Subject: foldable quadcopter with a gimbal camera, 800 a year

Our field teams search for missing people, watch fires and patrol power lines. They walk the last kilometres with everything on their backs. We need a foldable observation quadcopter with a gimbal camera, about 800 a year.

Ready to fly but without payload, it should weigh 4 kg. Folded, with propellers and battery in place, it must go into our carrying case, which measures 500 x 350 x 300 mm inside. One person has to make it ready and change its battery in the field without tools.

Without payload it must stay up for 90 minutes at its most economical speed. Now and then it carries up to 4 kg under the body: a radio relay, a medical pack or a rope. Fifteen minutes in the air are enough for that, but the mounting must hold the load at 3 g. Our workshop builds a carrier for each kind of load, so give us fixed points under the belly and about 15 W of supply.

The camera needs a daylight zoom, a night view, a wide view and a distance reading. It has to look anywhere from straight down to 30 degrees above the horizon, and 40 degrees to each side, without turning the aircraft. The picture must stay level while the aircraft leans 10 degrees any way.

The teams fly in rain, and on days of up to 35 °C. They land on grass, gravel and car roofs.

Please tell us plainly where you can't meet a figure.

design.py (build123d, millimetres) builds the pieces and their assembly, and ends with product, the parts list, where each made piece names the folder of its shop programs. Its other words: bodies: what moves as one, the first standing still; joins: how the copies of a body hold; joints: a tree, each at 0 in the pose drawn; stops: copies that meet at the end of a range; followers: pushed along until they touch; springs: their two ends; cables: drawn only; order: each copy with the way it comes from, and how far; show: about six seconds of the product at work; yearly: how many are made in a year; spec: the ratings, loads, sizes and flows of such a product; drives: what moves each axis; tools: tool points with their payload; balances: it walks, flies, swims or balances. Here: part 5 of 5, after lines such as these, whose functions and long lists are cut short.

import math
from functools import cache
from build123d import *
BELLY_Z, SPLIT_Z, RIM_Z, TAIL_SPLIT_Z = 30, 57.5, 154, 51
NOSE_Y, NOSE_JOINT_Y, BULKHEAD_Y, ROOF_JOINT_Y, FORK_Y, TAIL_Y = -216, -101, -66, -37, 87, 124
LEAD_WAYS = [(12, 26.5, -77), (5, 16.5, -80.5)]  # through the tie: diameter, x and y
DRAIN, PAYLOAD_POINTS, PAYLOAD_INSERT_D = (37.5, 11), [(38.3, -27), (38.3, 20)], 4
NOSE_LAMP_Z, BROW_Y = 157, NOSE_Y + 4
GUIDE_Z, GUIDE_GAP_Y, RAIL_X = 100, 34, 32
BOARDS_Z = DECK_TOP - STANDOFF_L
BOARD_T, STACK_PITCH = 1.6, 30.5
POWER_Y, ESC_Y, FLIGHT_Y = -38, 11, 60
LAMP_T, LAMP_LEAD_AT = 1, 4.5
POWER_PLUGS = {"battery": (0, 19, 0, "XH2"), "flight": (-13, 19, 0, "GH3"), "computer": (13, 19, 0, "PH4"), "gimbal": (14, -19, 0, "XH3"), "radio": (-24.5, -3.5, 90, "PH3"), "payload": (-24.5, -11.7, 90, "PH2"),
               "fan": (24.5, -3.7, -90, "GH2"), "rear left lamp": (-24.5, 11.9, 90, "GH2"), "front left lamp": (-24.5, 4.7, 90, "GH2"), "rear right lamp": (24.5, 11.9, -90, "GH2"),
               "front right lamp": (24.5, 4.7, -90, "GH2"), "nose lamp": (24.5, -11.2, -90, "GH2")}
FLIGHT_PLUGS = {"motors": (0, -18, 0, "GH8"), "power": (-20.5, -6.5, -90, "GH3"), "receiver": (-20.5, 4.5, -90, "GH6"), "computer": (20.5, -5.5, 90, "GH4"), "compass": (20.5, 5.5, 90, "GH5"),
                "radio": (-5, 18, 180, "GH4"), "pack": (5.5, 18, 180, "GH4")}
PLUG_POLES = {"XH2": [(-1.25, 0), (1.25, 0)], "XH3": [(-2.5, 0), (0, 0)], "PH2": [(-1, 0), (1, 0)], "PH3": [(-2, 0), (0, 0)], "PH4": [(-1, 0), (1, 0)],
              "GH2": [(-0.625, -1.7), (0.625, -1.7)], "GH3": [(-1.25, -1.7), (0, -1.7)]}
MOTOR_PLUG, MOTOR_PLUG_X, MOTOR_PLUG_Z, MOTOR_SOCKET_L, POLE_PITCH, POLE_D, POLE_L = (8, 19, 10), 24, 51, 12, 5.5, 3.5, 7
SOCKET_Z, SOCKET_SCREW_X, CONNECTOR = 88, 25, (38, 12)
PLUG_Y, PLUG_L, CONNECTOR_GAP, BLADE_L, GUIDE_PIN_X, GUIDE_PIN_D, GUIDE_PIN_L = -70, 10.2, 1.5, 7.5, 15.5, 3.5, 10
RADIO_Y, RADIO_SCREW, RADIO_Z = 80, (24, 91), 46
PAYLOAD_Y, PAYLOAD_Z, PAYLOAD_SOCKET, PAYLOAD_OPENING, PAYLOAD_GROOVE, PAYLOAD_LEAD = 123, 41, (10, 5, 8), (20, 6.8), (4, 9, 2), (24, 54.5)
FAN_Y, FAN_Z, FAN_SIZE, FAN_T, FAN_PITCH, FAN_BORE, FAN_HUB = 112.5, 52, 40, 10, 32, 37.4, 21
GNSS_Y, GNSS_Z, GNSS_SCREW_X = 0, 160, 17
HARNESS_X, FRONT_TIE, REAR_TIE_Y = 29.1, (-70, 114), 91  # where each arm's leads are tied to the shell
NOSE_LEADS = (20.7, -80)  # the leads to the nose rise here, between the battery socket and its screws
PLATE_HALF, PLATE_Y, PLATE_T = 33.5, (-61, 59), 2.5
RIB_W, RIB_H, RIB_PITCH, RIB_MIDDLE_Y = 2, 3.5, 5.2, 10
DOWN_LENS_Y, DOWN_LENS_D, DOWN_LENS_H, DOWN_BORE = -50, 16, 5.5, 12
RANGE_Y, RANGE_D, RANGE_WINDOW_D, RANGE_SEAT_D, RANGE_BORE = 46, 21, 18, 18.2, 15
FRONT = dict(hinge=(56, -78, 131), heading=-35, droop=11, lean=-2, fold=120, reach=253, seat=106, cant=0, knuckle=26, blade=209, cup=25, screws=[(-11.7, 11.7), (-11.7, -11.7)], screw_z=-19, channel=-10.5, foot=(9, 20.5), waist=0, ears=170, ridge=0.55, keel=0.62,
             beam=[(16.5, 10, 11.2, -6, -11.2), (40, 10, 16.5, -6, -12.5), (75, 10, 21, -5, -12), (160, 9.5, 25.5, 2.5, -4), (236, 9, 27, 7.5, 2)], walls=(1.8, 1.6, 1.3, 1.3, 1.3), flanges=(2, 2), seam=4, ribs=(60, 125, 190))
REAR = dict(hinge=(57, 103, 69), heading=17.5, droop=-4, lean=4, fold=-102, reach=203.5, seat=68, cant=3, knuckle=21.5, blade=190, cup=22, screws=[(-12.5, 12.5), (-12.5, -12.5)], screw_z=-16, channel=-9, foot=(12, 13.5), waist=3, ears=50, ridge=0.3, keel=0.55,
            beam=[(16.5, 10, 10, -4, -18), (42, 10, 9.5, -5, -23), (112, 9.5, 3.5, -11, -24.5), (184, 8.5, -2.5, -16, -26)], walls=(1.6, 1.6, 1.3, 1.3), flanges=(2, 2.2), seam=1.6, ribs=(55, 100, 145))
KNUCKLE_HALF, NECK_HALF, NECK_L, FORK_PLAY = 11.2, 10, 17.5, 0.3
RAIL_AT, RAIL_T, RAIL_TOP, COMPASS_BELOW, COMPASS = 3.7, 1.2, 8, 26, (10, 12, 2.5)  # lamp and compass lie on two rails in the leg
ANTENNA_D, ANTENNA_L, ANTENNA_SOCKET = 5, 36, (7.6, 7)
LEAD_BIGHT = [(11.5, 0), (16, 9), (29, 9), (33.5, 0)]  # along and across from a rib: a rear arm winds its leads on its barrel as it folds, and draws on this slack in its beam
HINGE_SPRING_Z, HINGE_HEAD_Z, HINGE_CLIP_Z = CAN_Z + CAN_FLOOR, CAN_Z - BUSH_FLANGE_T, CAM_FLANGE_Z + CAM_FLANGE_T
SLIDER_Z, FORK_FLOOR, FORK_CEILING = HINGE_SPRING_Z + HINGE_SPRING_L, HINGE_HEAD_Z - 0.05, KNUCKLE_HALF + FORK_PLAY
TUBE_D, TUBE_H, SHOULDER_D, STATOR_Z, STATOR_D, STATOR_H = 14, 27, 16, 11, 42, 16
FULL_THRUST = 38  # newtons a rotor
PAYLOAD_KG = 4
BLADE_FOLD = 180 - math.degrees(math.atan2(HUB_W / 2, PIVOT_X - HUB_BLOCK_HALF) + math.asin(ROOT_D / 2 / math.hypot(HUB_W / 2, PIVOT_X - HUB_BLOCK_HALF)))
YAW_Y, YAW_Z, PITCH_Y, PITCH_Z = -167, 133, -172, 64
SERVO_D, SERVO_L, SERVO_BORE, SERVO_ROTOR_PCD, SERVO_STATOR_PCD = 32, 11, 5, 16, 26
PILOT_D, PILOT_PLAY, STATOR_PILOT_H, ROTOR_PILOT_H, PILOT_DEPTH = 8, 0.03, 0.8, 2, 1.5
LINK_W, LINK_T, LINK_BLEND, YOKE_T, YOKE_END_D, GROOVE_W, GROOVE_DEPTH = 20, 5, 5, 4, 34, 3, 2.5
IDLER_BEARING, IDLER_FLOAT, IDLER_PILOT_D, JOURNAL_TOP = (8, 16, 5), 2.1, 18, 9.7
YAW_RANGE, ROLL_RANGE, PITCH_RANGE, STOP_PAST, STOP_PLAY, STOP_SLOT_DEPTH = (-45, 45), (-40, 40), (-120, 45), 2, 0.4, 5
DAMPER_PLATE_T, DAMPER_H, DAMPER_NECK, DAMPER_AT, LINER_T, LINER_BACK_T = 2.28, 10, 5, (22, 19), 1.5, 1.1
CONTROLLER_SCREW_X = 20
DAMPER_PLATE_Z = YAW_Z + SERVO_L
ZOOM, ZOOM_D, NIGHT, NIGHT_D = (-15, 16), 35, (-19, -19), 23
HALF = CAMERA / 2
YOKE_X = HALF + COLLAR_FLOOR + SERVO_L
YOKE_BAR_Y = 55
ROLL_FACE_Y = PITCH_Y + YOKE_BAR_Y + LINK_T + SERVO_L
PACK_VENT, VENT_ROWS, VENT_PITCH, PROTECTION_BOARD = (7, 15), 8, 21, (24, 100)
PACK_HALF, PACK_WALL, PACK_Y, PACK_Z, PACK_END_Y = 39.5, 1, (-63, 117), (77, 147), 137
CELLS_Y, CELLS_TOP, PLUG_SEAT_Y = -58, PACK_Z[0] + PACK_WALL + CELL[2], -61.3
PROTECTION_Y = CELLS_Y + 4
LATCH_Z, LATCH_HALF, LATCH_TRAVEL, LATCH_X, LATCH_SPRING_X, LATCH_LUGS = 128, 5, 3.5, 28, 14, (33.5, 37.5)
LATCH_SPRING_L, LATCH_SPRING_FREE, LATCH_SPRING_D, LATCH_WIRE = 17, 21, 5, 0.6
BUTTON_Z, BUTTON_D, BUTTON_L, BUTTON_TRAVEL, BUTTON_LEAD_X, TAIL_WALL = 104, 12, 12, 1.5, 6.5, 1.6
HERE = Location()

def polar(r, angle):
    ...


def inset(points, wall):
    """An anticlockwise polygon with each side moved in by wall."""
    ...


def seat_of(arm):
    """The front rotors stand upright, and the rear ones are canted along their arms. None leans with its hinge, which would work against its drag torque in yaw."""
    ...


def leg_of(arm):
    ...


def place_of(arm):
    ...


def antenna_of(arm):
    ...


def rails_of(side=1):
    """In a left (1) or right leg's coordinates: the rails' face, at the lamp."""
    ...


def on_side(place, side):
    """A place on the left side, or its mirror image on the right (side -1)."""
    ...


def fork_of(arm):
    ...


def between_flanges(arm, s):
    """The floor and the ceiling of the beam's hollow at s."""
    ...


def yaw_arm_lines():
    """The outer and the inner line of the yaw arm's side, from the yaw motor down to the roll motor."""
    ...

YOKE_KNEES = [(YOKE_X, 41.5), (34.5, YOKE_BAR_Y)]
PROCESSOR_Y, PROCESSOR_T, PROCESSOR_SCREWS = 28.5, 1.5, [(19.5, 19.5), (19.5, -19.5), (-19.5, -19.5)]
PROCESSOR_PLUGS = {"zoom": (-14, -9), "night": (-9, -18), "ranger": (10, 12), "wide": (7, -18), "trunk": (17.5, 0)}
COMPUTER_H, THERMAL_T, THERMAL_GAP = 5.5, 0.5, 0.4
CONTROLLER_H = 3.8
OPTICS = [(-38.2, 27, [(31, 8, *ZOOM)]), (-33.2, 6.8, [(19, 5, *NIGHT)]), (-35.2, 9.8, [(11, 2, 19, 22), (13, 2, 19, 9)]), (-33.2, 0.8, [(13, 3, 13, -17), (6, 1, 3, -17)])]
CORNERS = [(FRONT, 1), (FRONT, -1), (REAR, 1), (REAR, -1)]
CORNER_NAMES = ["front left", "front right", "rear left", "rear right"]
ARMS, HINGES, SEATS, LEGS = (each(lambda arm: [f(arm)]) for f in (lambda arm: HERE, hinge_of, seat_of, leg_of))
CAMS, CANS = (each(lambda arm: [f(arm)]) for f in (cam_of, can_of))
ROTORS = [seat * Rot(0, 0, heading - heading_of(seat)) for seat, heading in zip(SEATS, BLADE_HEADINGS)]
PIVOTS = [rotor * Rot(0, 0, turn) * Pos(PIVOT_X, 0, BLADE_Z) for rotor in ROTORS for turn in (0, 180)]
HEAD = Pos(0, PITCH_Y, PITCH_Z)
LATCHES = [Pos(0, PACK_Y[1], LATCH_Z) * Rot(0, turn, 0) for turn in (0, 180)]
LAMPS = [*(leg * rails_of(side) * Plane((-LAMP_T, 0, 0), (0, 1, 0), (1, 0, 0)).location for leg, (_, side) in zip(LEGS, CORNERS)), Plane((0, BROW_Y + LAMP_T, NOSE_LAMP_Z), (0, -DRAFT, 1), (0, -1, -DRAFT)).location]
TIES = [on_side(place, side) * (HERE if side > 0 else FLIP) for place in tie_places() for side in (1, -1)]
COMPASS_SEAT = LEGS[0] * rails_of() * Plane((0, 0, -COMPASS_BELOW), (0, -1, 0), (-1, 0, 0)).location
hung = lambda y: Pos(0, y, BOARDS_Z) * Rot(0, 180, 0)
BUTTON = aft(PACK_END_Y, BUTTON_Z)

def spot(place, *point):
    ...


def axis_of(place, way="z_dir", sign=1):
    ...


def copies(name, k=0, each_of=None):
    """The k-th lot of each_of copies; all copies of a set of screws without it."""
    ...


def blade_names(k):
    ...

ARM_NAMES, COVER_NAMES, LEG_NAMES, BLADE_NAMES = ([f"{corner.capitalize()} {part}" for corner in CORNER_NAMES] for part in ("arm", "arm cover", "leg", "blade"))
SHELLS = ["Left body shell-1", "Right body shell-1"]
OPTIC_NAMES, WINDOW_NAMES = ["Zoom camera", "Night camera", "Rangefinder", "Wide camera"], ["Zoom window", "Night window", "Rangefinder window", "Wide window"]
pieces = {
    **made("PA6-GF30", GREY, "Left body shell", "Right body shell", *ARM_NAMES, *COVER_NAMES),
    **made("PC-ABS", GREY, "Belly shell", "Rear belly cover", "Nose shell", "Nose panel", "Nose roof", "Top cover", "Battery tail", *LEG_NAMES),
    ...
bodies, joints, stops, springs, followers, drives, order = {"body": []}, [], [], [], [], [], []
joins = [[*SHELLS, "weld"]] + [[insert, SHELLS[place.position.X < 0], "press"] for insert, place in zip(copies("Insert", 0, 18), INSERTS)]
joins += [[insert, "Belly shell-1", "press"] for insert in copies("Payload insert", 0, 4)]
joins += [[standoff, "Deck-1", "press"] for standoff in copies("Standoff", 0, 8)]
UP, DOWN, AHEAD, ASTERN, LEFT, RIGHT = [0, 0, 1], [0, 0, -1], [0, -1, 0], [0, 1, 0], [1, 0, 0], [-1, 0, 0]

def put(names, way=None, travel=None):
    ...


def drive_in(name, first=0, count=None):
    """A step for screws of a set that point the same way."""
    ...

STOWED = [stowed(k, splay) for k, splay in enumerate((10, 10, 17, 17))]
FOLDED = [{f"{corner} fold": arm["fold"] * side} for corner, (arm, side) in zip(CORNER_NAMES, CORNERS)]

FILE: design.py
for k, (corner, (arm, side)) in enumerate(zip(CORNER_NAMES, CORNERS)):
    one = lambda name: f"{name}-{k + 1}"
    hinge, seat, rotor, fold = HINGES[k], SEATS[k], ROTORS[k], arm["fold"] * side
    beam, cover, leg, limiters = f"{ARM_NAMES[k]}-1", f"{COVER_NAMES[k]}-1", f"{LEG_NAMES[k]}-1", copies("Limiter", k, 4)
    outers, inners, hubs, pins, washers = (copies(name, k, 2) for name in ("Motor bearing outer", "Motor bearing inner", "Hub half", "Blade pin", "Blade washer"))
    bodies[f"{corner} arm"] = [beam, cover, leg, *limiters, *map(one, ("Foot pad", "Antenna", "Lamp board", "Hinge can", "Hinge bush", "Hinge spring", "Motor base", "Motor grommet", "Stator core", "Stator windings")), *outers, *copies("Motor screw", k, 4), *copies("Leg screw", k, 2)]
    bodies[f"{corner} slider"] = [one("Hinge slider")]
    bodies[f"{corner} rotor"] = [*map(one, ("Motor cap", "Rotor ring", "Rotor magnets", "Motor shaft", "Shaft clip")), *inners, *hubs, *pins, *washers, *copies("Hub screw", k, 2)]
    joins += [[one("Foot pad"), leg, "glue"], [one("Antenna"), leg, "glue"], [one("Lamp board"), leg, "glue"], [one("Stator core"), one("Motor base"), "glue"], *[[ring, one("Motor base"), "press"] for ring in outers],
              [one("Rotor ring"), one("Motor cap"), "press"], [one("Rotor magnets"), one("Rotor ring"), "glue"], [one("Motor shaft"), one("Motor cap"), "press"], [one("Shaft clip"), one("Motor shaft"), "snap"],
              [one("Hinge can"), beam, "press"], [one("Hinge bush"), one("Hinge can"), "press"], [one("Hinge clip"), one("Hinge pin"), "snap"], [one("Motor plug"), "Speed controller-1", "press"],
              [one("Motor grommet"), one("Motor base"), "glue"], [one("Cable tie"), SHELLS[k % 2], "glue"], [cover, beam, "weld"], *[[limiter, beam, "press"] for limiter in limiters]]
    joints += [{"name": f"{corner} fold", "type": "hinge", "on": "body", "moves": f"{corner} arm", "at": spot(hinge), "axis": axis_of(hinge), "range": sorted([0, fold]), "holds_by": [one("Hinge slider"), one("Hinge cam")], "lifted": True,
                "after": {**STOWED[k], **({**STOWED[k + 2], **FOLDED[k + 2]} if arm is FRONT else {})}},
               {"name": f"{corner} detent", "type": "slide", "on": f"{corner} arm", "moves": f"{corner} slider", "at": spot(hinge, 0, 0, SLIDER_Z), "axis": axis_of(hinge), "range": [-2.6, 0.2]},
               {"name": f"{corner} rotor", "type": "hinge", "on": f"{corner} arm", "moves": f"{corner} rotor", "at": spot(seat, 0, 0, STATOR_Z), "axis": axis_of(seat)}]
    stops += [{"joint": f"{corner} fold", "at": at, "between": [beam, SHELLS[k % 2]]} for at in (0, fold)]
    followers.append({"joint": f"{corner} detent", "between": [one("Hinge slider"), one("Hinge cam")], "toward": 1})
    springs.append({"copy": one("Hinge spring"), "from": [f"{corner} arm", spot(hinge, 0, 0, HINGE_SPRING_Z)], "to": [f"{corner} slider", spot(hinge, 0, 0, SLIDER_Z)]})
    # 500 rpm/V gives 0.019 N m/A: 25 A lasting, 40 A peak. For full thrust a front propeller takes 0.73 N m at 7,900 rpm, and a rear one 0.67 at 9,600.
    # In hover they take 0.21 and 0.19 N m; with the payload 0.42 at most, at 20 degrees of tilt
    drives.append({"joint": f"{corner} rotor", "by": [one("Stator core"), one("Rotor magnets")], "rated": 0.48, "peak": 0.76, "speed": 57600, "brake": False})
    for i, blade in enumerate(blade_names(k)):
        name, pivot = f"{corner} blade {i + 1}", PIVOTS[2 * k + i]
        bodies[name] = [blade]
        joints.append({"name": name, "type": "hinge", "on": f"{corner} rotor", "moves": name, "at": spot(pivot), "axis": axis_of(pivot), "range": [-round(BLADE_FOLD, 1), round(BLADE_FOLD, 1)], "holds_by": [washers[i], blade]})
        stops += [{"joint": name, "at": s * round(BLADE_FOLD, 1), "between": [blade, hubs[0]]} for s in (1, -1)]
    above, below, over, under = (axis_of(place, sign=sign) for place in (seat, hinge) for sign in (1, -1))
    beside, behind_lamp = [round(4.2 * v, 3) for v in axis_of(rotor, "x_dir", -1)], axis_of(LAMPS[k], sign=-1)
    order += [
        {"group": f"{corner} bell", "steps": [put(one("Motor cap")), put(one("Motor shaft"), above, 45), put(one("Rotor ring"), below, 35), put(one("Rotor magnets"), below, 35)]},
        {"group": f"{corner} motor", "steps": [put(one("Motor base")), put(one("Motor grommet"), above, 12), put([outers[0], inners[0]], below, 10), put([outers[1], inners[1]], above, 10), put([one("Stator core"), one("Stator windings")], above, 25), put(f"@{corner} bell", above, 35),
                                               {"put": [one("Shaft clip")], "path": [beside, [round(6 * v, 3) for v in below]]}]},
        {"group": f"{corner} leg", "steps": [put(leg), put(one("Foot pad"), DOWN, 5),
                                             *[{"put": ["Compass-1"], "path": [[round(3 * v, 3) for v in behind_lamp], [round(55 * v, 3) for v in above]]}] * (k == 0),
                                             {"put": [one("Lamp board")], "path": [[round(2 * v, 3) for v in behind_lamp], [round(30 * v, 3) for v in above]]},
                                             put(one("Antenna"), axis_of(on_side(place_of(arm) * leg_of(arm) * antenna_of(arm), side)), arm["seat"])]},
        {"group": f"{corner} arm", "steps": [put(beam), put(cover, axis_of(hinge, "y_dir", side), 15), put(limiters, below, 25),  # the cover is welded ultrasonically
                                             put(f"@{corner} motor", above, 20), drive_in("Motor screw", 4 * k, 4), put(f"@{corner} leg", below, 30), drive_in("Leg screw", 2 * k, 2)]},
        # An arbor press holds the cam down on its spring while the clip goes on
        {"group": f"{corner} cartridge", "steps": [put(one("Hinge can")), put(one("Hinge bush"), under, 8), put(one("Hinge pin"), under, 40), put(one("Hinge spring"), over, 35), put(one("Hinge slider"), over, 20), put(one("Hinge cam"), over, 15),
                                                   put(one("Hinge clip"), axis_of(CAMS[k], "x_dir", -1), 10)]},
    ]

bodies["front left arm"].append("Compass-1")
bodies |= {
    "yaw arm": ["Gimbal rotor-1", "Yaw arm-1", "Gimbal grommet-2", "Gimbal stator-2", "Yaw stop pin-1", *copies("Roll stop pin", 0, 2), *copies("Yaw arm screw")],
    "yoke": ["Gimbal rotor-2", "Yoke-1", "Gimbal grommet-3", "Gimbal stator-3", "Idler housing-1", "Idler bearing outer-1", *copies("Yoke side screw"), *copies("Yoke bar screw")],
    "camera": [*(f"{name}-1" for name in ("Camera case", "Camera face", "Camera gasket", "Camera grommet", "Optics carrier", "Image processor", "Pitch collar", "Idler trunnion", "Pitch stop pin", "Idler bearing inner", *OPTIC_NAMES, *WINDOW_NAMES)), "Gimbal rotor-3", "Gap pad-1",
               *(c for name in ("Pitch screw", "Trunnion screw", "Face screw", "Processor screw", "Carrier screw") for c in copies(name))],
    "battery": ["Battery case-1", "Battery lid-1", "Battery tail-1", "Cell block-1", "Battery plug-1", "Power switch-1", "Switch nut-1", "Latch spring-1", "Latch spring-2", *copies("Battery screw")],
    "power button": ["Power button-1"],
    "left latch": ["Battery latch-1"],
    "right latch": ["Battery latch-2"],
    "fan": ["Fan rotor-1"],
}
joins += [*[[f"{name}-1", "Optics carrier-1", "glue"] for name in OPTIC_NAMES], *[[f"{name}-1", "Camera face-1", "glue"] for name in WINDOW_NAMES], ["Gap pad-1", "Camera case-1", "glue"],
          *[[f"{name}-1", "Belly plate-1", "glue"] for name in ("Downward camera", "Range sensor", "Range window", "Thermal pad")], ["Nose panel-1", "Nose shell-1", "glue"], ["Lamp board-5", "Nose shell-1", "glue"],
          *[[f"{name}-1", "Battery case-1", "glue"] for name in ("Battery lid", "Cell block", "Battery plug")], ["Idler bearing outer-1", "Idler housing-1", "press"],
          *[[f"Gimbal grommet-{k}", motor, "glue"] for k, motor in enumerate(("Gimbal stator-1", "Gimbal rotor-1", "Gimbal rotor-2"), 1)], ["Camera grommet-1", "Gimbal rotor-3", "press"],
          *[[pin, "Yaw arm-1", "press"] for pin in ("Yaw stop pin-1", *copies("Roll stop pin", 0, 2))], ["Pitch stop pin-1", "Idler trunnion-1", "press"],
          ["Compass-1", "Front left leg-1", "glue"], *[["Payload socket-1", shell, "glue"] for shell in SHELLS], *[[bush, "Battery socket-1", "snap"] for bush in copies("Float bush", 0, 2)],
          *[[ball, plate, "snap"] for ball in copies("Gel ball", 0, 4) for plate in ("Deck-1", "Flight board-1")],
          ["Idler trunnion-1", "Camera case-1", "glue"],  # bedded in sealant, it shuts the driver's ways
          *[[damper, plate, "snap"] for damper in copies("Damper", 0, 4) for plate in ("Damper plate-1", "Bay liner-1")]]
joints += [
    {"name": "gimbal yaw", "type": "hinge", "on": "body", "moves": "yaw arm", "at": [0, YAW_Y, YAW_Z], "axis": UP, "range": list(YAW_RANGE)},
    {"name": "gimbal roll", "type": "hinge", "on": "yaw arm", "moves": "yoke", "at": [0, ROLL_FACE_Y - SERVO_L / 2, PITCH_Z], "axis": ASTERN, "range": list(ROLL_RANGE)},
    {"name": "gimbal pitch", "type": "hinge", "on": "yoke", "moves": "camera", "at": [0, PITCH_Y, PITCH_Z], "axis": RIGHT, "range": list(PITCH_RANGE)},
    {"name": "fan", "type": "hinge", "on": "body", "moves": "fan", "at": [0, FAN_Y, FAN_Z], "axis": ASTERN},
    {"name": "power button", "type": "slide", "on": "battery", "moves": "power button", "at": spot(BUTTON), "axis": AHEAD, "range": [0, BUTTON_TRAVEL]},
    {"name": "battery", "type": "slide", "on": "body", "moves": "battery", "at": [0, PACK_Y[1], SOCKET_Z], "axis": ASTERN, "range": [0, 200], "comes_out": True, "holds_by": ["Battery latch-1", SHELLS[0]],
     "after": {"left latch": LATCH_TRAVEL, "right latch": LATCH_TRAVEL, "rear left rotor": -39, "rear right rotor": 39}},
]
stops.append({"joint": "battery", "at": 0, "between": ["Battery tail-1", SHELLS[0]]})
drives += [{"joint": f"gimbal {name}", "by": [f"Gimbal stator-{k + 1}", f"Gimbal rotor-{k + 1}"], "rated": 0.05, "peak": 0.1, "speed": 100, "brake": False} for k, name in enumerate(("yaw", "roll", "pitch"))]
for k, (name, place) in enumerate(zip(("left latch", "right latch"), LATCHES)):
    joints.append({"name": name, "type": "slide", "on": "battery", "moves": name, "at": spot(place, LATCH_X, 8.6, 0), "axis": axis_of(place, "x_dir", -1), "range": [0, LATCH_TRAVEL]})
    stops += [{"joint": name, "at": at, "between": [f"Battery latch-{k + 1}", "Battery tail-1"]} for at in (0, LATCH_TRAVEL)]
    springs.append({"copy": f"Latch spring-{k + 1}", "from": ["battery", spot(place, LATCH_SPRING_X, 8.6, 0)], "to": [name, spot(place, LATCH_SPRING_X + LATCH_SPRING_L, 8.6, 0)]})

servo = lambda k: [f"Gimbal stator-{k}", f"Gimbal rotor-{k}"]
order += [
    {"group": "deck", "steps": [put("Deck-1"), put(copies("Standoff", 0, 8), UP, 10), put(["Power board-1", "Speed controller-1"], DOWN, 10), drive_in("Board screw"), put(copies("Gel ball", 0, 4), DOWN, 8), put("Flight board-1", DOWN, 10)]},
    {"group": "battery socket", "steps": [put("Battery socket-1"), put(copies("Float bush", 0, 2), AHEAD, 8)]},
    {"group": "belly plate", "steps": [put("Belly plate-1"), put("Range window-1", DOWN, 5), put(["Downward camera-1", "Range sensor-1", "Thermal pad-1"], UP, 12), put("Vision computer-1", UP, 10), drive_in("Computer screw")]},
    {"group": "belly", "steps": [put("Belly shell-1"), put(copies("Payload insert", 0, 4), DOWN, 10), put("Rear belly cover-1", DOWN, 10), drive_in("Rear cover screw")]},
    {"group": "nose", "steps": [put("Nose shell-1"), put("Nose panel-1", AHEAD, 5), put("Lamp board-5", ASTERN, 12), put("Bay liner-1", UP, 110), drive_in("Liner screw", 0, 2), drive_in("Liner screw", 2, 2)]},
    # The modules are plugged to the processor in the open; the trunk lead is long enough to be plugged before the carrier goes in
    {"group": "optics", "steps": [put("Optics carrier-1"), put([f"{name}-1" for name in OPTIC_NAMES], AHEAD, 50), put("Image processor-1", ASTERN, 10), drive_in("Processor screw")]},
    {"group": "camera face", "steps": [put("Camera face-1"), put([f"{name}-1" for name in WINDOW_NAMES], AHEAD, 8)]},
    {"group": "idler", "steps": [put("Idler housing-1"), put(["Idler bearing outer-1", "Idler bearing inner-1"], LEFT, 8)]},
    {"group": "pitch motor", "steps": [put(servo(3)), put("Camera grommet-1", RIGHT, 6)]},
    {"group": "trunnion", "steps": [put("Idler trunnion-1"), put("Pitch stop pin-1", RIGHT, 8)]},
    {"group": "camera", "steps": [put("Camera case-1"), put("Pitch collar-1", LEFT, 8), put("@pitch motor", LEFT, 8), drive_in("Pitch screw"), put("@trunnion", RIGHT, 8), drive_in("Trunnion screw"), put("Gap pad-1", AHEAD, 70),
                                  put("@optics", AHEAD, 70), drive_in("Carrier screw", 0, 3), drive_in("Carrier screw", 3, 3), drive_in("Carrier screw", 6, 2), put("Camera gasket-1", AHEAD, 12), put("@camera face", AHEAD, 12),
                                  drive_in("Face screw"), put("@idler", RIGHT, 10)]},
    {"group": "yoke", "steps": [put("Yoke-1"), put(servo(2), ASTERN, 8), put("Gimbal grommet-3", AHEAD, 10), drive_in("Yoke bar screw")]},
    {"group": "head", "steps": [put("@camera"), {"put": ["@yoke"], "path": [[IDLER_FLOAT / 2, 0, 0], [0, 70, 0]], "aside": {name: [IDLER_FLOAT, 0, 0] for name in ("Idler housing-1", "Idler bearing outer-1", "Idler bearing inner-1")}},
                                drive_in("Yoke side screw", 0, 3), drive_in("Yoke side screw", 3, 3)]},
    {"group": "yaw arm", "steps": [put("Yaw arm-1"), put("Yaw stop pin-1", UP, 10), put(copies("Roll stop pin", 0, 2), AHEAD, 10)]},
    {"group": "gimbal", "steps": [put("Damper plate-1"), put(servo(1), DOWN, 8), put("Gimbal grommet-1", UP, 8), put("Gimbal grommet-2", DOWN, 6), drive_in("Yaw stator screw"), put("Gimbal controller-1", UP, 8), drive_in("Controller screw"),
                                  put(copies("Damper", 0, 4), UP, 8), put("@yaw arm", DOWN, 20), drive_in("Yaw arm screw", 0, 4), put("@head", AHEAD, 80), drive_in("Yaw arm screw", 4, 3)]},
    {"group": "top cover", "steps": [put("Top cover-1"), put("Satellite receiver-1", DOWN, 25), drive_in("Receiver screw")]},
    {"group": "battery tail", "steps": [put("Battery tail-1"), put(["Power switch-1", "Power button-1"], ASTERN, 20), put("Switch nut-1", AHEAD, 25), put(["Latch spring-1", "Latch spring-2"], AHEAD, 15), put(["Battery latch-1", "Battery latch-2"], AHEAD, 20)]},
    {"group": "battery", "steps": [put("Battery case-1"), {"put": ["Battery plug-1"], "path": [[0, 10, 0], [0, 0, 75]]}, put("Cell block-1", UP, 75), put("Battery lid-1", UP, 8), put("@battery tail", ASTERN, 12), drive_in("Battery screw")]},
    {"group": "aircraft", "steps": [
        put(SHELLS[0]), put(SHELLS[1], RIGHT, 20),  # welded ultrasonically along the ribs' ends
        put(copies("Insert", 1, 8), DOWN, 10), put(copies("Insert", 8, 2), AHEAD, 10),
        put(["Fan frame-1", "Fan rotor-1"], DOWN, 50), drive_in("Fan screw"), put("Payload socket-1", DOWN, 12),
        *[step for k, (corner, hinge) in enumerate(zip(CORNER_NAMES, HINGES)) for step in (
            put(copies("Insert", k, 2), axis_of(hinge), 15), put(f"@{corner} arm", axis_of(hinge * Rot(0, 0, FOLDED[k][f"{corner} fold"] / 2.5), "x_dir"), 35), put(f"@{corner} cartridge", axis_of(hinge), 45), drive_in("Cam screw", 2 * k, 2))],
        put("@deck", UP, 115), drive_in("Deck screw"), put("@battery socket", AHEAD, 45), put(copies("Socket washer", 0, 2), AHEAD, 20), drive_in("Socket screw"),
        # With the belly open, every lead is plugged from below. The belly shell carries none, and the plate's have slack to lie beside its opening
        put(copies("Motor plug", 0, 2), AHEAD, 10), put(copies("Motor plug", 1, 2), ASTERN, 10), {"put": copies("Cable tie", 0, 4), "in_place": "tied"}, put("Radio-1", DOWN, 25), drive_in("Radio screw"),
        put("@belly", DOWN, 45), drive_in("Belly screw"), drive_in("Tail screw"), put("@belly plate", DOWN, 20), drive_in("Plate screw"),
        put("@nose", AHEAD, 60), drive_in("Nose screw", 0, 2), drive_in("Nose screw", 2, 2),
        put("Chin-1", AHEAD, 40), drive_in("Chin screw"),
        # The gimbal's dampers are pulled through, and its leads plugged, from above; the posts catch it 3.5 below its place
        put("@gimbal", DOWN, 140), put(copies("Drop post", 0, 2), UP, 20), put(copies("Drop washer", 0, 2), UP, 8), drive_in("Drop screw"),
        put("@top cover", UP, 30), drive_in("Cover screw", 0, 2), drive_in("Cover screw", 2, 1), drive_in("Cover screw", 3, 1),
        put("Nose roof-1", UP, 25), drive_in("Roof screw", 0, 2), drive_in("Roof screw", 2, 4)]},
    put("@battery"),
    {**put("@aircraft", AHEAD, 205), "aside": {"Battery latch-1": [-LATCH_TRAVEL, 0, 0], "Battery latch-2": [LATCH_TRAVEL, 0, 0]}},
    *[step for k, seat in enumerate(SEATS) for step in (
        put(f"Hub half-{2 * k + 1}", axis_of(seat), 10), put(copies("Blade pin", k, 2), axis_of(seat), 10), put(blade_names(k), axis_of(seat), 15), put(copies("Blade washer", k, 2), axis_of(seat), 8),
        put(f"Hub half-{2 * k + 2}", axis_of(seat), 10), drive_in("Hub screw", 2 * k, 2))],
]


RED, BLACK, WHITE = "red rubber", "black rubber", "#d9d9d9 rubber"


def lead(d, finish, *runs, side=1):
    """A cable through runs of (body, frame, points); side -1 gives its mirror image."""
    marks = [(body, (frame * Pos(*p)).position) for body, frame, points in runs for p in points]
    steps = [b[1] - a[1] for a, b in zip(marks, marks[1:])]
    way = [(*marks[0], steps[0])]
    for (body, at), a, b in zip(marks[1:], steps, steps[1:]):  # each corner is rounded
        back = max(0.5, 8 * d * math.tan(math.radians(a.get_angle(b)) / 2))
        before, after = (step.normalized() * min(back, step.length / 2) for step in (a, b))
        way += [(body, at - before, a)] * ((at - before - way[-1][1]).length > 1) + [(body, at + after, b)]
    listed = lambda v: [round(side * v.X, 2), round(v.Y, 2), round(v.Z, 2)]
    return {"d": d, "finish": finish, "through": [[body, listed(at), listed(step.normalized())] for body, at, step in [*way, (*marks[-1], steps[-1])]]}


SUPPLY_PLUGS = [(hung(y) * Pos(u, v, BOARD_T) * Rot(0, 0, turn), PLUG_POLES[kind]) for y, plugs in ((POWER_Y, POWER_PLUGS.values()), (FLIGHT_Y, [FLIGHT_PLUGS["power"]])) for u, v, turn, kind in plugs]


def twin(d, *runs, side=1, plus=RED):
    """Two cores side by side, d across both; at a supply plug they part to its poles."""
    cores, apart = ([], []), Vector(1, 0.3, 0.1)
    for body, at, way in lead(d, RED, *runs, side=side)["through"]:
        apart = (apart - Vector(*way) * apart.dot(Vector(*way))).normalized()
        ends = next(([(place * Pos(*pole)).position for pole in poles] for place, poles in SUPPLY_PLUGS if (place.position - Vector(*at)).length < 0.1), [Vector(*at) + apart * (s * d / 4) for s in (1, -1)])
        for core, end in zip(cores, ends):
            core.append([body, [round(v, 2) for v in end], way])
    return [{"d": d / 2, "finish": finish, "through": core} for finish, core in zip((plus, BLACK), cores)]


def inside(*points):
    return "body", HERE, points


def plug(board, name, side=1):
    """The last two points of a lead that rises into a plug of the power or the flight board."""
    y, plugs = {"power": (POWER_Y, POWER_PLUGS), "flight": (FLIGHT_Y, FLIGHT_PLUGS)}[board]
    x, along_board, *_ = plugs[name]
    return [(-side * x, y + along_board, BOARDS_Z - BOARD_T - drop) for drop in (7, 0)]


def through_arm(k, y, z, r, lane):
    """From the pod's wire way, at y and z above its floor, through the beam and round the knuckle at radius r and height lane."""
    arm, body = CORNERS[k][0], f"{CORNER_NAMES[k]} arm"
    hinge, aside = fork_of(arm), 1.6 * (r - 13)
    round_it = lambda *angles: [(*polar(1.07 * r + 1.4 * (arm is REAR and angle > 60), angle), lane) for angle in angles]
    bights = [(s + on, over) for s in arm["ribs"][:-1] for on, over in LEAD_BIGHT] if arm is REAR else []
    stations = sorted([(s, 0) for s in arm["ribs"]] + bights, reverse=True)
    in_beam = [(s, aside + arm["seam"] - 5.5 + over, sum(between_flanges(arm, s)) / 2 + lane) for s, over in stations] + [(s, aside, lane) for s in (28, NECK_L - 0.5)]
    return [(body, place_of(arm) * seat_of(arm), [(x, y, arm["channel"] + z) for x in (-22, -31)]), (body, hinge, [*in_beam, *round_it(42, 80)]), ("body", hinge, round_it(120, 160 if arm is FRONT else 145))]


def in_body(k, lane, z, out=0):
    """From a hinge's window, at the height z, through the cable tie to the room under the boards; thin leads lie out beside the thick ones."""
    x = HARNESS_X + lane
    if CORNERS[k][0] is FRONT:
        y = FRONT_TIE[0] - out
        return [(40, -71.5, 133 + 0.7 * z), (x + 2, y - 1, 127 + z), (x, y, 119), (x, y, 110), (x - 2.4, y - 6.8, 101), (x - 2.4, y - 8.8, 87), (x - 1, y - 4, 75), (x, -65, 63), (x, -54, 54)]
    level = TIES[2].position.Z - out
    return [(38, 108 + out, 66 + 0.9 * z), (x - 2, 108 + out, 65.5 + 0.7 * z), (x - 1, 100, level - 0.5), (x, REAR_TIE_Y + 3, level), (x, REAR_TIE_Y - 7, level), (x, 72, 59), (x, 58, 55)]


def at_radio(x):
    """The last two points of a lead that runs aft into a socket of the radio."""
    return [(x, RADIO_Y - 15 - gap, RADIO_Z - 4) for gap in (6, 0)]


PAD_Z, COMPUTER_TOP = BOARDS_Z - 3, BELLY_Z + PLATE_T + COMPUTER_H + 3
CONTROLLER_TOP = DAMPER_PLATE_Z + DAMPER_PLATE_T + CONTROLLER_H + 2.9


def to_nose(x, lane=0):
    """From under the power board up the bulkhead, behind the bay's liner, through the forks' tie and under their strut."""
    out, way, y = math.copysign(NOSE_LEADS[0], x), math.copysign(LEAD_WAYS[1][1], x), NOSE_LEADS[1] + lane
    return [(x, -58, 55), (x, -66, 62), (out, -71 + lane, 73), (out, y + 0.7, 82), (out, y, 91), (way, y - 0.7, 98), (way, y - 0.7, 110), (x, -92, 138)]


def to_gimbal(x, lane):
    """On over the liner, past the rear post and through its window to the gimbal controller."""
    return [*to_nose(x, 0.9), (x, -120, 161), (x, YAW_Y + 18, 162), (lane, YAW_Y + 9, 162), (lane, YAW_Y + 9, CONTROLLER_TOP)]


def down_the_gimbal(x, motors):
    """From the gimbal controller through the hollow shafts and the links' grooves, past so many motors."""
    floor, under_pilot = GROOVE_DEPTH / 2, (GROOVE_DEPTH + STATOR_PILOT_H) / 2
    yaw_line = inset([p[:2] for p in yaw_arm_lines()[1]], floor)[1:-1]
    yoke_line = inset([(0, YOKE_BAR_Y), *YOKE_KNEES[::-1], (YOKE_X, 0)], floor - 0.7)[1:-1]
    runs = [inside((x, YAW_Y + 7, CONTROLLER_TOP - 1), (x, YAW_Y + 2, CONTROLLER_TOP - 1.5), (x, YAW_Y, DAMPER_PLATE_Z + 2)),
            ("yaw arm", HERE, [(x, YAW_Y, YAW_Z), (x, YAW_Y + 1.2, YAW_Z - 3.6), (x, YAW_Y + 6, YAW_Z - LINK_T + floor), *[(x, y, z) for y, z in yaw_line],
                               (x, ROLL_FACE_Y + under_pilot, PITCH_Z + 6), (x, ROLL_FACE_Y + under_pilot, PITCH_Z + 1), (x, ROLL_FACE_Y - 0.3, PITCH_Z + 0.5)])]
    if motors > 1:
        runs.append(("yoke", HEAD, [(0, YOKE_BAR_Y + LINK_T + 4, x), (0.4, YOKE_BAR_Y + floor, x), (6, YOKE_BAR_Y + floor, x), *[(u, v, x) for u, v in yoke_line],
                                    (YOKE_X + under_pilot, 6, x), (YOKE_X + under_pilot, 1, x), (YOKE_X - 0.3, 0.5, x)]))
    return runs


# Rails: the pack gives 21.6 V (25.2 full) and 180 A through its protection board. It goes in dead: the button on its tail, between the rear rotors' discs, pre-charges
#   the speed controller and then closes the pack's switch, and held down it cuts everything. The pack reports its cells and temperature to the flight board.
#   21.6 V, 160 A peak: a copper strap 12 x 1 a pole in the pack, battery socket, one 8 AWG lead a pole, speed controller (4 x 60 A); from its pads to the power board.
#   5 V 0.6 A, power board, on a fuse and a converter of its own: flight board (0.3 A) with satellite receiver.
#   3.3 V, flight board, a regulator of its own behind a diode and a resistor that pass 45 mA at most: compass, alone on a clamped bus, by a lead in a braided sleeve.
#   12 V 3 A, power board, own 3 A fuse and converter: gimbal controller (three motors of 0.7 A peak, image processor; 2.7 A at most).
#   12 V 1 A, power board, own 1 A fuse and converter: radio (0.5 A).
#   5 V 3 A, power board, own 2 A fuse and converter: vision computer with its two downward sensors (1.8 A), fan (0.18 A, own fuse), five lamps (each on its own fuse, switched by the flight board).
#   21.6 V 1 A, power board, own fuse: payload socket.
# Rotor motors: one channel of the speed controller each, three 16 AWG leads through the arm to a keyed plug, 40 A peak; the rotor's angle is read from its voltage, and it is braked electrically.
# Gimbal motors and their angle sensors: gimbal controller, one lead each through the hollow shafts. The four optical modules: image processor, then gimbal controller, then vision computer.
# The flight board reads the satellite receiver, the compass in the front left leg, the radio and the vision computer, and arms, drives and stops the speed controller. Four antennas in the legs: radio.
cables = []
for k, (arm, side) in enumerate(CORNERS):
    body, seat, leg = f"{CORNER_NAMES[k]} arm", place_of(arm) * seat_of(arm), place_of(arm) * leg_of(arm)
    way = -1 if arm is FRONT else 1
    plug_y = ESC_Y + way * (MOTOR_SOCKET_L + MOTOR_PLUG[2])
    to_radio = [(31, -20, 45), (31, 36, 44), *at_radio(18)] if arm is FRONT else [(24, 51, 52), (14, 50, 46), *at_radio(12)]
    to_lamp_plug = [(31, -46, 51)] if arm is FRONT else [(31, 40, 50), (31, -14, 50)]
    for i, (x, y) in enumerate(((-14.8, -1.4), (-12.5, 0), (-14.8, 1.4))):
        lane, pole = 2.8 * (i - 1), MOTOR_PLUG_Z + POLE_PITCH * (i - 1)
        cables.append(lead(2.6, BLACK, (body, seat, [(x, y, STATOR_Z - 2.5), (x, y, 0), (x - 2.5, 1.6 * y, arm["channel"] + 5.5)]), *through_arm(k, lane, 4, 12.4, lane),
                           inside(*in_body(k, lane, lane), (MOTOR_PLUG_X, plug_y + way * 9, pole), (MOTOR_PLUG_X, plug_y, pole)), side=side))
    cables.extend(twin(1.2, (body, leg * rails_of(), [(-LAMP_T, 0, LAMP_LEAD_AT), (-9, 2, 8)]), (body, seat, [(-5, 1, -9.5), (-14, 1, arm["channel"] + 1.6)]), *through_arm(k, 1, 1.6, 13.9, 1.4),
                       inside(*in_body(k, -1.4, 4.5, 1.4), *to_lamp_plug, *plug("power", f"{CORNER_NAMES[k]} lamp", side)), side=side, plus=BLACK))
    cables.append(lead(1.2, BLACK, (body, leg * antenna_of(arm), [(0, 0, ANTENNA_L), (0, 0, ANTENNA_L + 6)]), (body, seat, [(1, -1, -17), (-5, -1, -10), (-14, -1, arm["channel"] + 1.6)]), *through_arm(k, -1, 1.6, 13.9, -1.4),
                       inside(*in_body(k, 1.4, -2.5, 1.4), *to_radio), side=side))
cables.append(lead(1.5, WHITE, ("front left arm", COMPASS_SEAT, [(0, COMPASS[1] / 2, COMPASS[2] / 2), (0, COMPASS[1] / 2 + 8, 5)]), ("front left arm", LEGS[0], [(6, 4, -18)]), ("front left arm", SEATS[0], [(-5, 2.6, -9.5), (-14, 2.6, FRONT["channel"] + 1.7)]),
                   *through_arm(0, 2.6, 1.7, 13.9, 2.9), inside(*in_body(0, -1.4, 2, -1.4), (31, -20, 53), (31, 40, 53), (0, 56, 52), *plug("flight", "compass"))))
socket_y, socket_low = PLUG_Y - CONNECTOR_GAP - 3.7, SOCKET_Z - CONNECTOR[1] / 2
cables += [lead(6.3, finish, inside((6.5, socket_y, socket_low), (6.5, socket_y + 5, 53), (6.5, -30, 49), (6.5, ESC_Y - 21, PAD_Z)), side=side) for finish, side in ((RED, 1), (BLACK, -1))]
up_the_pack = lambda x: ("battery", HERE, [(x, CELLS_Y - 0.75, SOCKET_Z + CONNECTOR[1] / 2 + 2), (x, CELLS_Y - 0.75, CELLS_TOP + 0.8), (x, PROTECTION_Y, CELLS_TOP + 0.8)])
cables += [lead(1.2, finish, up_the_pack(9), side=side) for finish, side in ((RED, 1), (BLACK, -1))]
cables += [lead(1.6, finish, inside((3, ESC_Y - 21, PAD_Z), (2, ESC_Y - 22, 58), (1.5, -15, 55), *[(1, y, z) for _, y, z in plug("power", "battery")]), side=side) for finish, side in ((RED, 1), (BLACK, -1))]
trunk_x, trunk_z = PROCESSOR_PLUGS["trunk"]
cables += [
    lead(1.2, WHITE, up_the_pack(0)),
    *twin(1.6, ("battery", HERE, [(0, PACK_END_Y - BUTTON_L - 2, BUTTON_Z), (2, PACK_Y[1] + 3, BUTTON_Z + 4), (BUTTON_LEAD_X, PACK_Y[1] + 4, CELLS_TOP + 1.3), (BUTTON_LEAD_X, PACK_Y[1] - 6, CELLS_TOP + 1.3), (BUTTON_LEAD_X, PROTECTION_Y + PROTECTION_BOARD[1], CELLS_TOP + 1.3)])),
    lead(1.6, WHITE, inside((0, socket_y, socket_low), (0, socket_y + 5, 53), (0, -30, 45), (-7, 0, 54), (-7, 60, 54), *plug("flight", "pack"))),
    *twin(2, inside(*plug("power", "flight")[::-1], (15, -8, 52), (16, 42, 52), *plug("flight", "power"))),
    *twin(2.4, inside(*plug("power", "computer")[::-1], (-15, -24, 50), (-17, -46, 48), (-20, -46, 41), (-14, -18, 45), (-12, RIB_MIDDLE_Y - 18, COMPUTER_TOP))),
    *twin(2, inside(*plug("power", "radio")[::-1], (17, -28, 47), (17, 30, 48), (8, 52, 47), *at_radio(6))),
    *twin(1.4, inside(*plug("power", "fan")[::-1], (-17, -28, 46), (-17, 55, 49), (-14, 80, 48.5), (-19, FAN_Y - FAN_T - 5, 48), (-19, FAN_Y - FAN_T, 47))),
    *twin(2, inside(*plug("power", "payload")[::-1], (15, -32, 44), (14, 0, 50), (11, 55, 49), (9, 80, 48.5), (13, 94, 48.5), (PAYLOAD_LEAD[0], 102, 48.5), (PAYLOAD_LEAD[0], FAN_Y - 5, PAYLOAD_LEAD[1]),
                    (PAYLOAD_LEAD[0], FAN_Y + 6.5, PAYLOAD_LEAD[1]), (2, PAYLOAD_Y - 2, 56), (2, PAYLOAD_Y - 2, PAYLOAD_Z + PAYLOAD_SOCKET[2]))),
    *twin(2, inside(*plug("power", "gimbal")[::-1][:1], *to_gimbal(-13, -3))),
    *twin(1.2, inside(*plug("power", "nose lamp")[::-1], *to_nose(-16, -0.9), (-16, -120, 161), (-15, -170, 163), (-LAMP_LEAD_AT - 6, NOSE_Y + 14, NOSE_LAMP_Z + 4), (-LAMP_LEAD_AT, BROW_Y + LAMP_T, NOSE_LAMP_Z))),
    lead(2.4, WHITE, inside(*plug("flight", "motors")[::-1], (0, ESC_Y + 26, 53), (0, ESC_Y + 21, 57), (0, ESC_Y + 21, BOARDS_Z - 5))),
    lead(2, WHITE, inside(*plug("flight", "computer")[::-1], (-15, 46, 52), (-12, 4, 51), (-12, 4, 44), (-12, RIB_MIDDLE_Y + 14, 45), (-12, RIB_MIDDLE_Y + 18, COMPUTER_TOP))),
    lead(2, WHITE, inside(*plug("flight", "radio")[::-1], (3, 66, 52), (0, 52, 51), (0, 52, 43), *at_radio(0))),

    lead(2, WHITE, inside(*plug("flight", "receiver")[::-1], (27, 52, 51), (39, GUIDE_GAP_Y + 3, 60), (42, GUIDE_GAP_Y, 72), (42, GUIDE_GAP_Y, 146), (36, GUIDE_GAP_Y - 6, 155), (22, 18, 154), (14, -8, 152.5), (3, GNSS_Y - 12, 152.5), (0, GNSS_Y - 12, GNSS_Z - 3))),
    lead(2, BLACK, inside((12, RIB_MIDDLE_Y + 18, COMPUTER_TOP), (11, RIB_MIDDLE_Y + 14, 45), (8, 2, 46), (-4, 2, 48), (-4, 48, 47), *at_radio(-6))),
    *twin(2, inside((0, RIB_MIDDLE_Y + 18, COMPUTER_TOP), (0, RIB_MIDDLE_Y + 21, 45), (0, RANGE_Y - 5, 46), (0, RANGE_Y - 2, BELLY_Z + PLATE_T + 9))),
    *twin(2, inside((0, RIB_MIDDLE_Y - 18, COMPUTER_TOP), (0, RIB_MIDDLE_Y - 22, 43), (0, DOWN_LENS_Y + 6, 43), (0, DOWN_LENS_Y + 2, BELLY_Z + PLATE_T + 8))),
    lead(2, BLACK, inside((12, RIB_MIDDLE_Y - 18, COMPUTER_TOP), (12, RIB_MIDDLE_Y - 22, 44), (14, -44, 40), (23, -40, 39), (22, -18, 40), (13, -22, 46), (13, -44, 49), *to_gimbal(13, 3))),
    lead(1.4, BLACK, inside((-CONTROLLER_SCREW_X - 3, YAW_Y + 7, CONTROLLER_TOP - 3.7), (-29.3, YAW_Y + 7, CONTROLLER_TOP - 3.7), (-29.3, YAW_Y + 6, DAMPER_PLATE_Z - 2.5), (-15.2, YAW_Y + 5, DAMPER_PLATE_Z - 2.5))),
    lead(0.9, BLACK, *down_the_gimbal(-1, 1), ("yaw arm", HERE, [(-1.7, ROLL_FACE_Y - 3, PITCH_Z + 1)])),
    lead(0.9, BLACK, *down_the_gimbal(1, 2), ("yoke", HEAD, [(YOKE_X - 3, 1, 1.7)])),
    *twin(1.2, *down_the_gimbal(0, 2), ("camera", HEAD, [(HALF + 2, 0, 0), (29, 0, 0), (29, -4, -22), (29, 12, -22), (30, 4, 24), (30, 21, 24), (27, 22, trunk_z), (trunk_x, 22, trunk_z), (trunk_x, PROCESSOR_Y - 2, trunk_z)])),
    *[lead(1.2, BLACK, ("camera", HEAD, [*points, (PROCESSOR_PLUGS[name][0], PROCESSOR_Y - 7, PROCESSOR_PLUGS[name][1]), (PROCESSOR_PLUGS[name][0], PROCESSOR_Y - 2, PROCESSOR_PLUGS[name][1])])) for name, points in (
        ("zoom", [(-14, 21.5, 1.5)]), ("night", [(NIGHT[0], OPTICS[1][1], NIGHT[1]), (-12, 13, -17)]), ("ranger", [(16, OPTICS[2][1], 14), (12, 15, 12)]), ("wide", [(9, OPTICS[3][1], -17), (7, 12, -17)]))],
]


def spun(turns):
    return {"fan": 360 * turns, **{f"{corner} rotor": way * 360 * turns for corner, way in zip(CORNER_NAMES, (1, -1, -1, 1))}}


product = {
    "name": "Sibiryachok-5 folding quadcopter with gimbal camera",
    "yearly": 800,
    "balances": True,
    "pieces": pieces, "bodies": bodies, "joins": joins, "joints": joints, "stops": stops, "followers": followers, "springs": springs, "drives": drives, "cables": cables, "order": order,
    # A payload's own carrier goes on the four M3 inserts beside the belly plate, and plugs in under the rear belly cover. It holds its load between the front two,
    # near the middle of the rotors; a load too deep for the legs hangs there on a line
    "tools": [{"on": "Belly shell-1", "at": [0, PAYLOAD_POINTS[0][1], BELLY_Z], "payload_kg": PAYLOAD_KG}],
    "show": [
        {"move": {**spun(2), "gimbal yaw": 40, "gimbal pitch": -35}, "seconds": 1, "steady": True},
        {"move": {**spun(4), "gimbal yaw": -40, "gimbal roll": 25, "gimbal pitch": -90}, "seconds": 1.2, "steady": True},
        {"move": {**spun(6), "gimbal yaw": 0, "gimbal roll": 0, "gimbal pitch": 0}, "seconds": 1, "steady": True},
        {"move": {name: value + spun(6).get(name, 0) for stow in STOWED for name, value in stow.items()}, "seconds": 0.7},
        {"move": {**FOLDED[2], **FOLDED[3]}, "seconds": 0.7},
        {"move": {**FOLDED[0], **FOLDED[1]}, "seconds": 0.7},
        *[{"move": {f"{corner} fold": 0 for corner in pair}, "seconds": 0.5} for pair in (CORNER_NAMES[:2], CORNER_NAMES[2:])],
        {"move": {name: spun(6).get(name, 0) for stow in STOWED for name in stow}, "seconds": 0.5},
    ],
    "spec": {"grams": 4000, "volts": 21.6, "watts": 350, "run_hours": 1.5,
             "loads": [{"on": f"Motor base-{k + 1}", "newtons": FULL_THRUST, "way": axis_of(seat), "at": spot(seat)} for k, seat in enumerate(SEATS)]
                      + [{"on": insert, "newtons": share * PAYLOAD_KG, "way": DOWN} for insert, share in zip(copies("Payload insert", 0, 4), (10, 10, 5, 5))]},  # the payload at 3 g
}
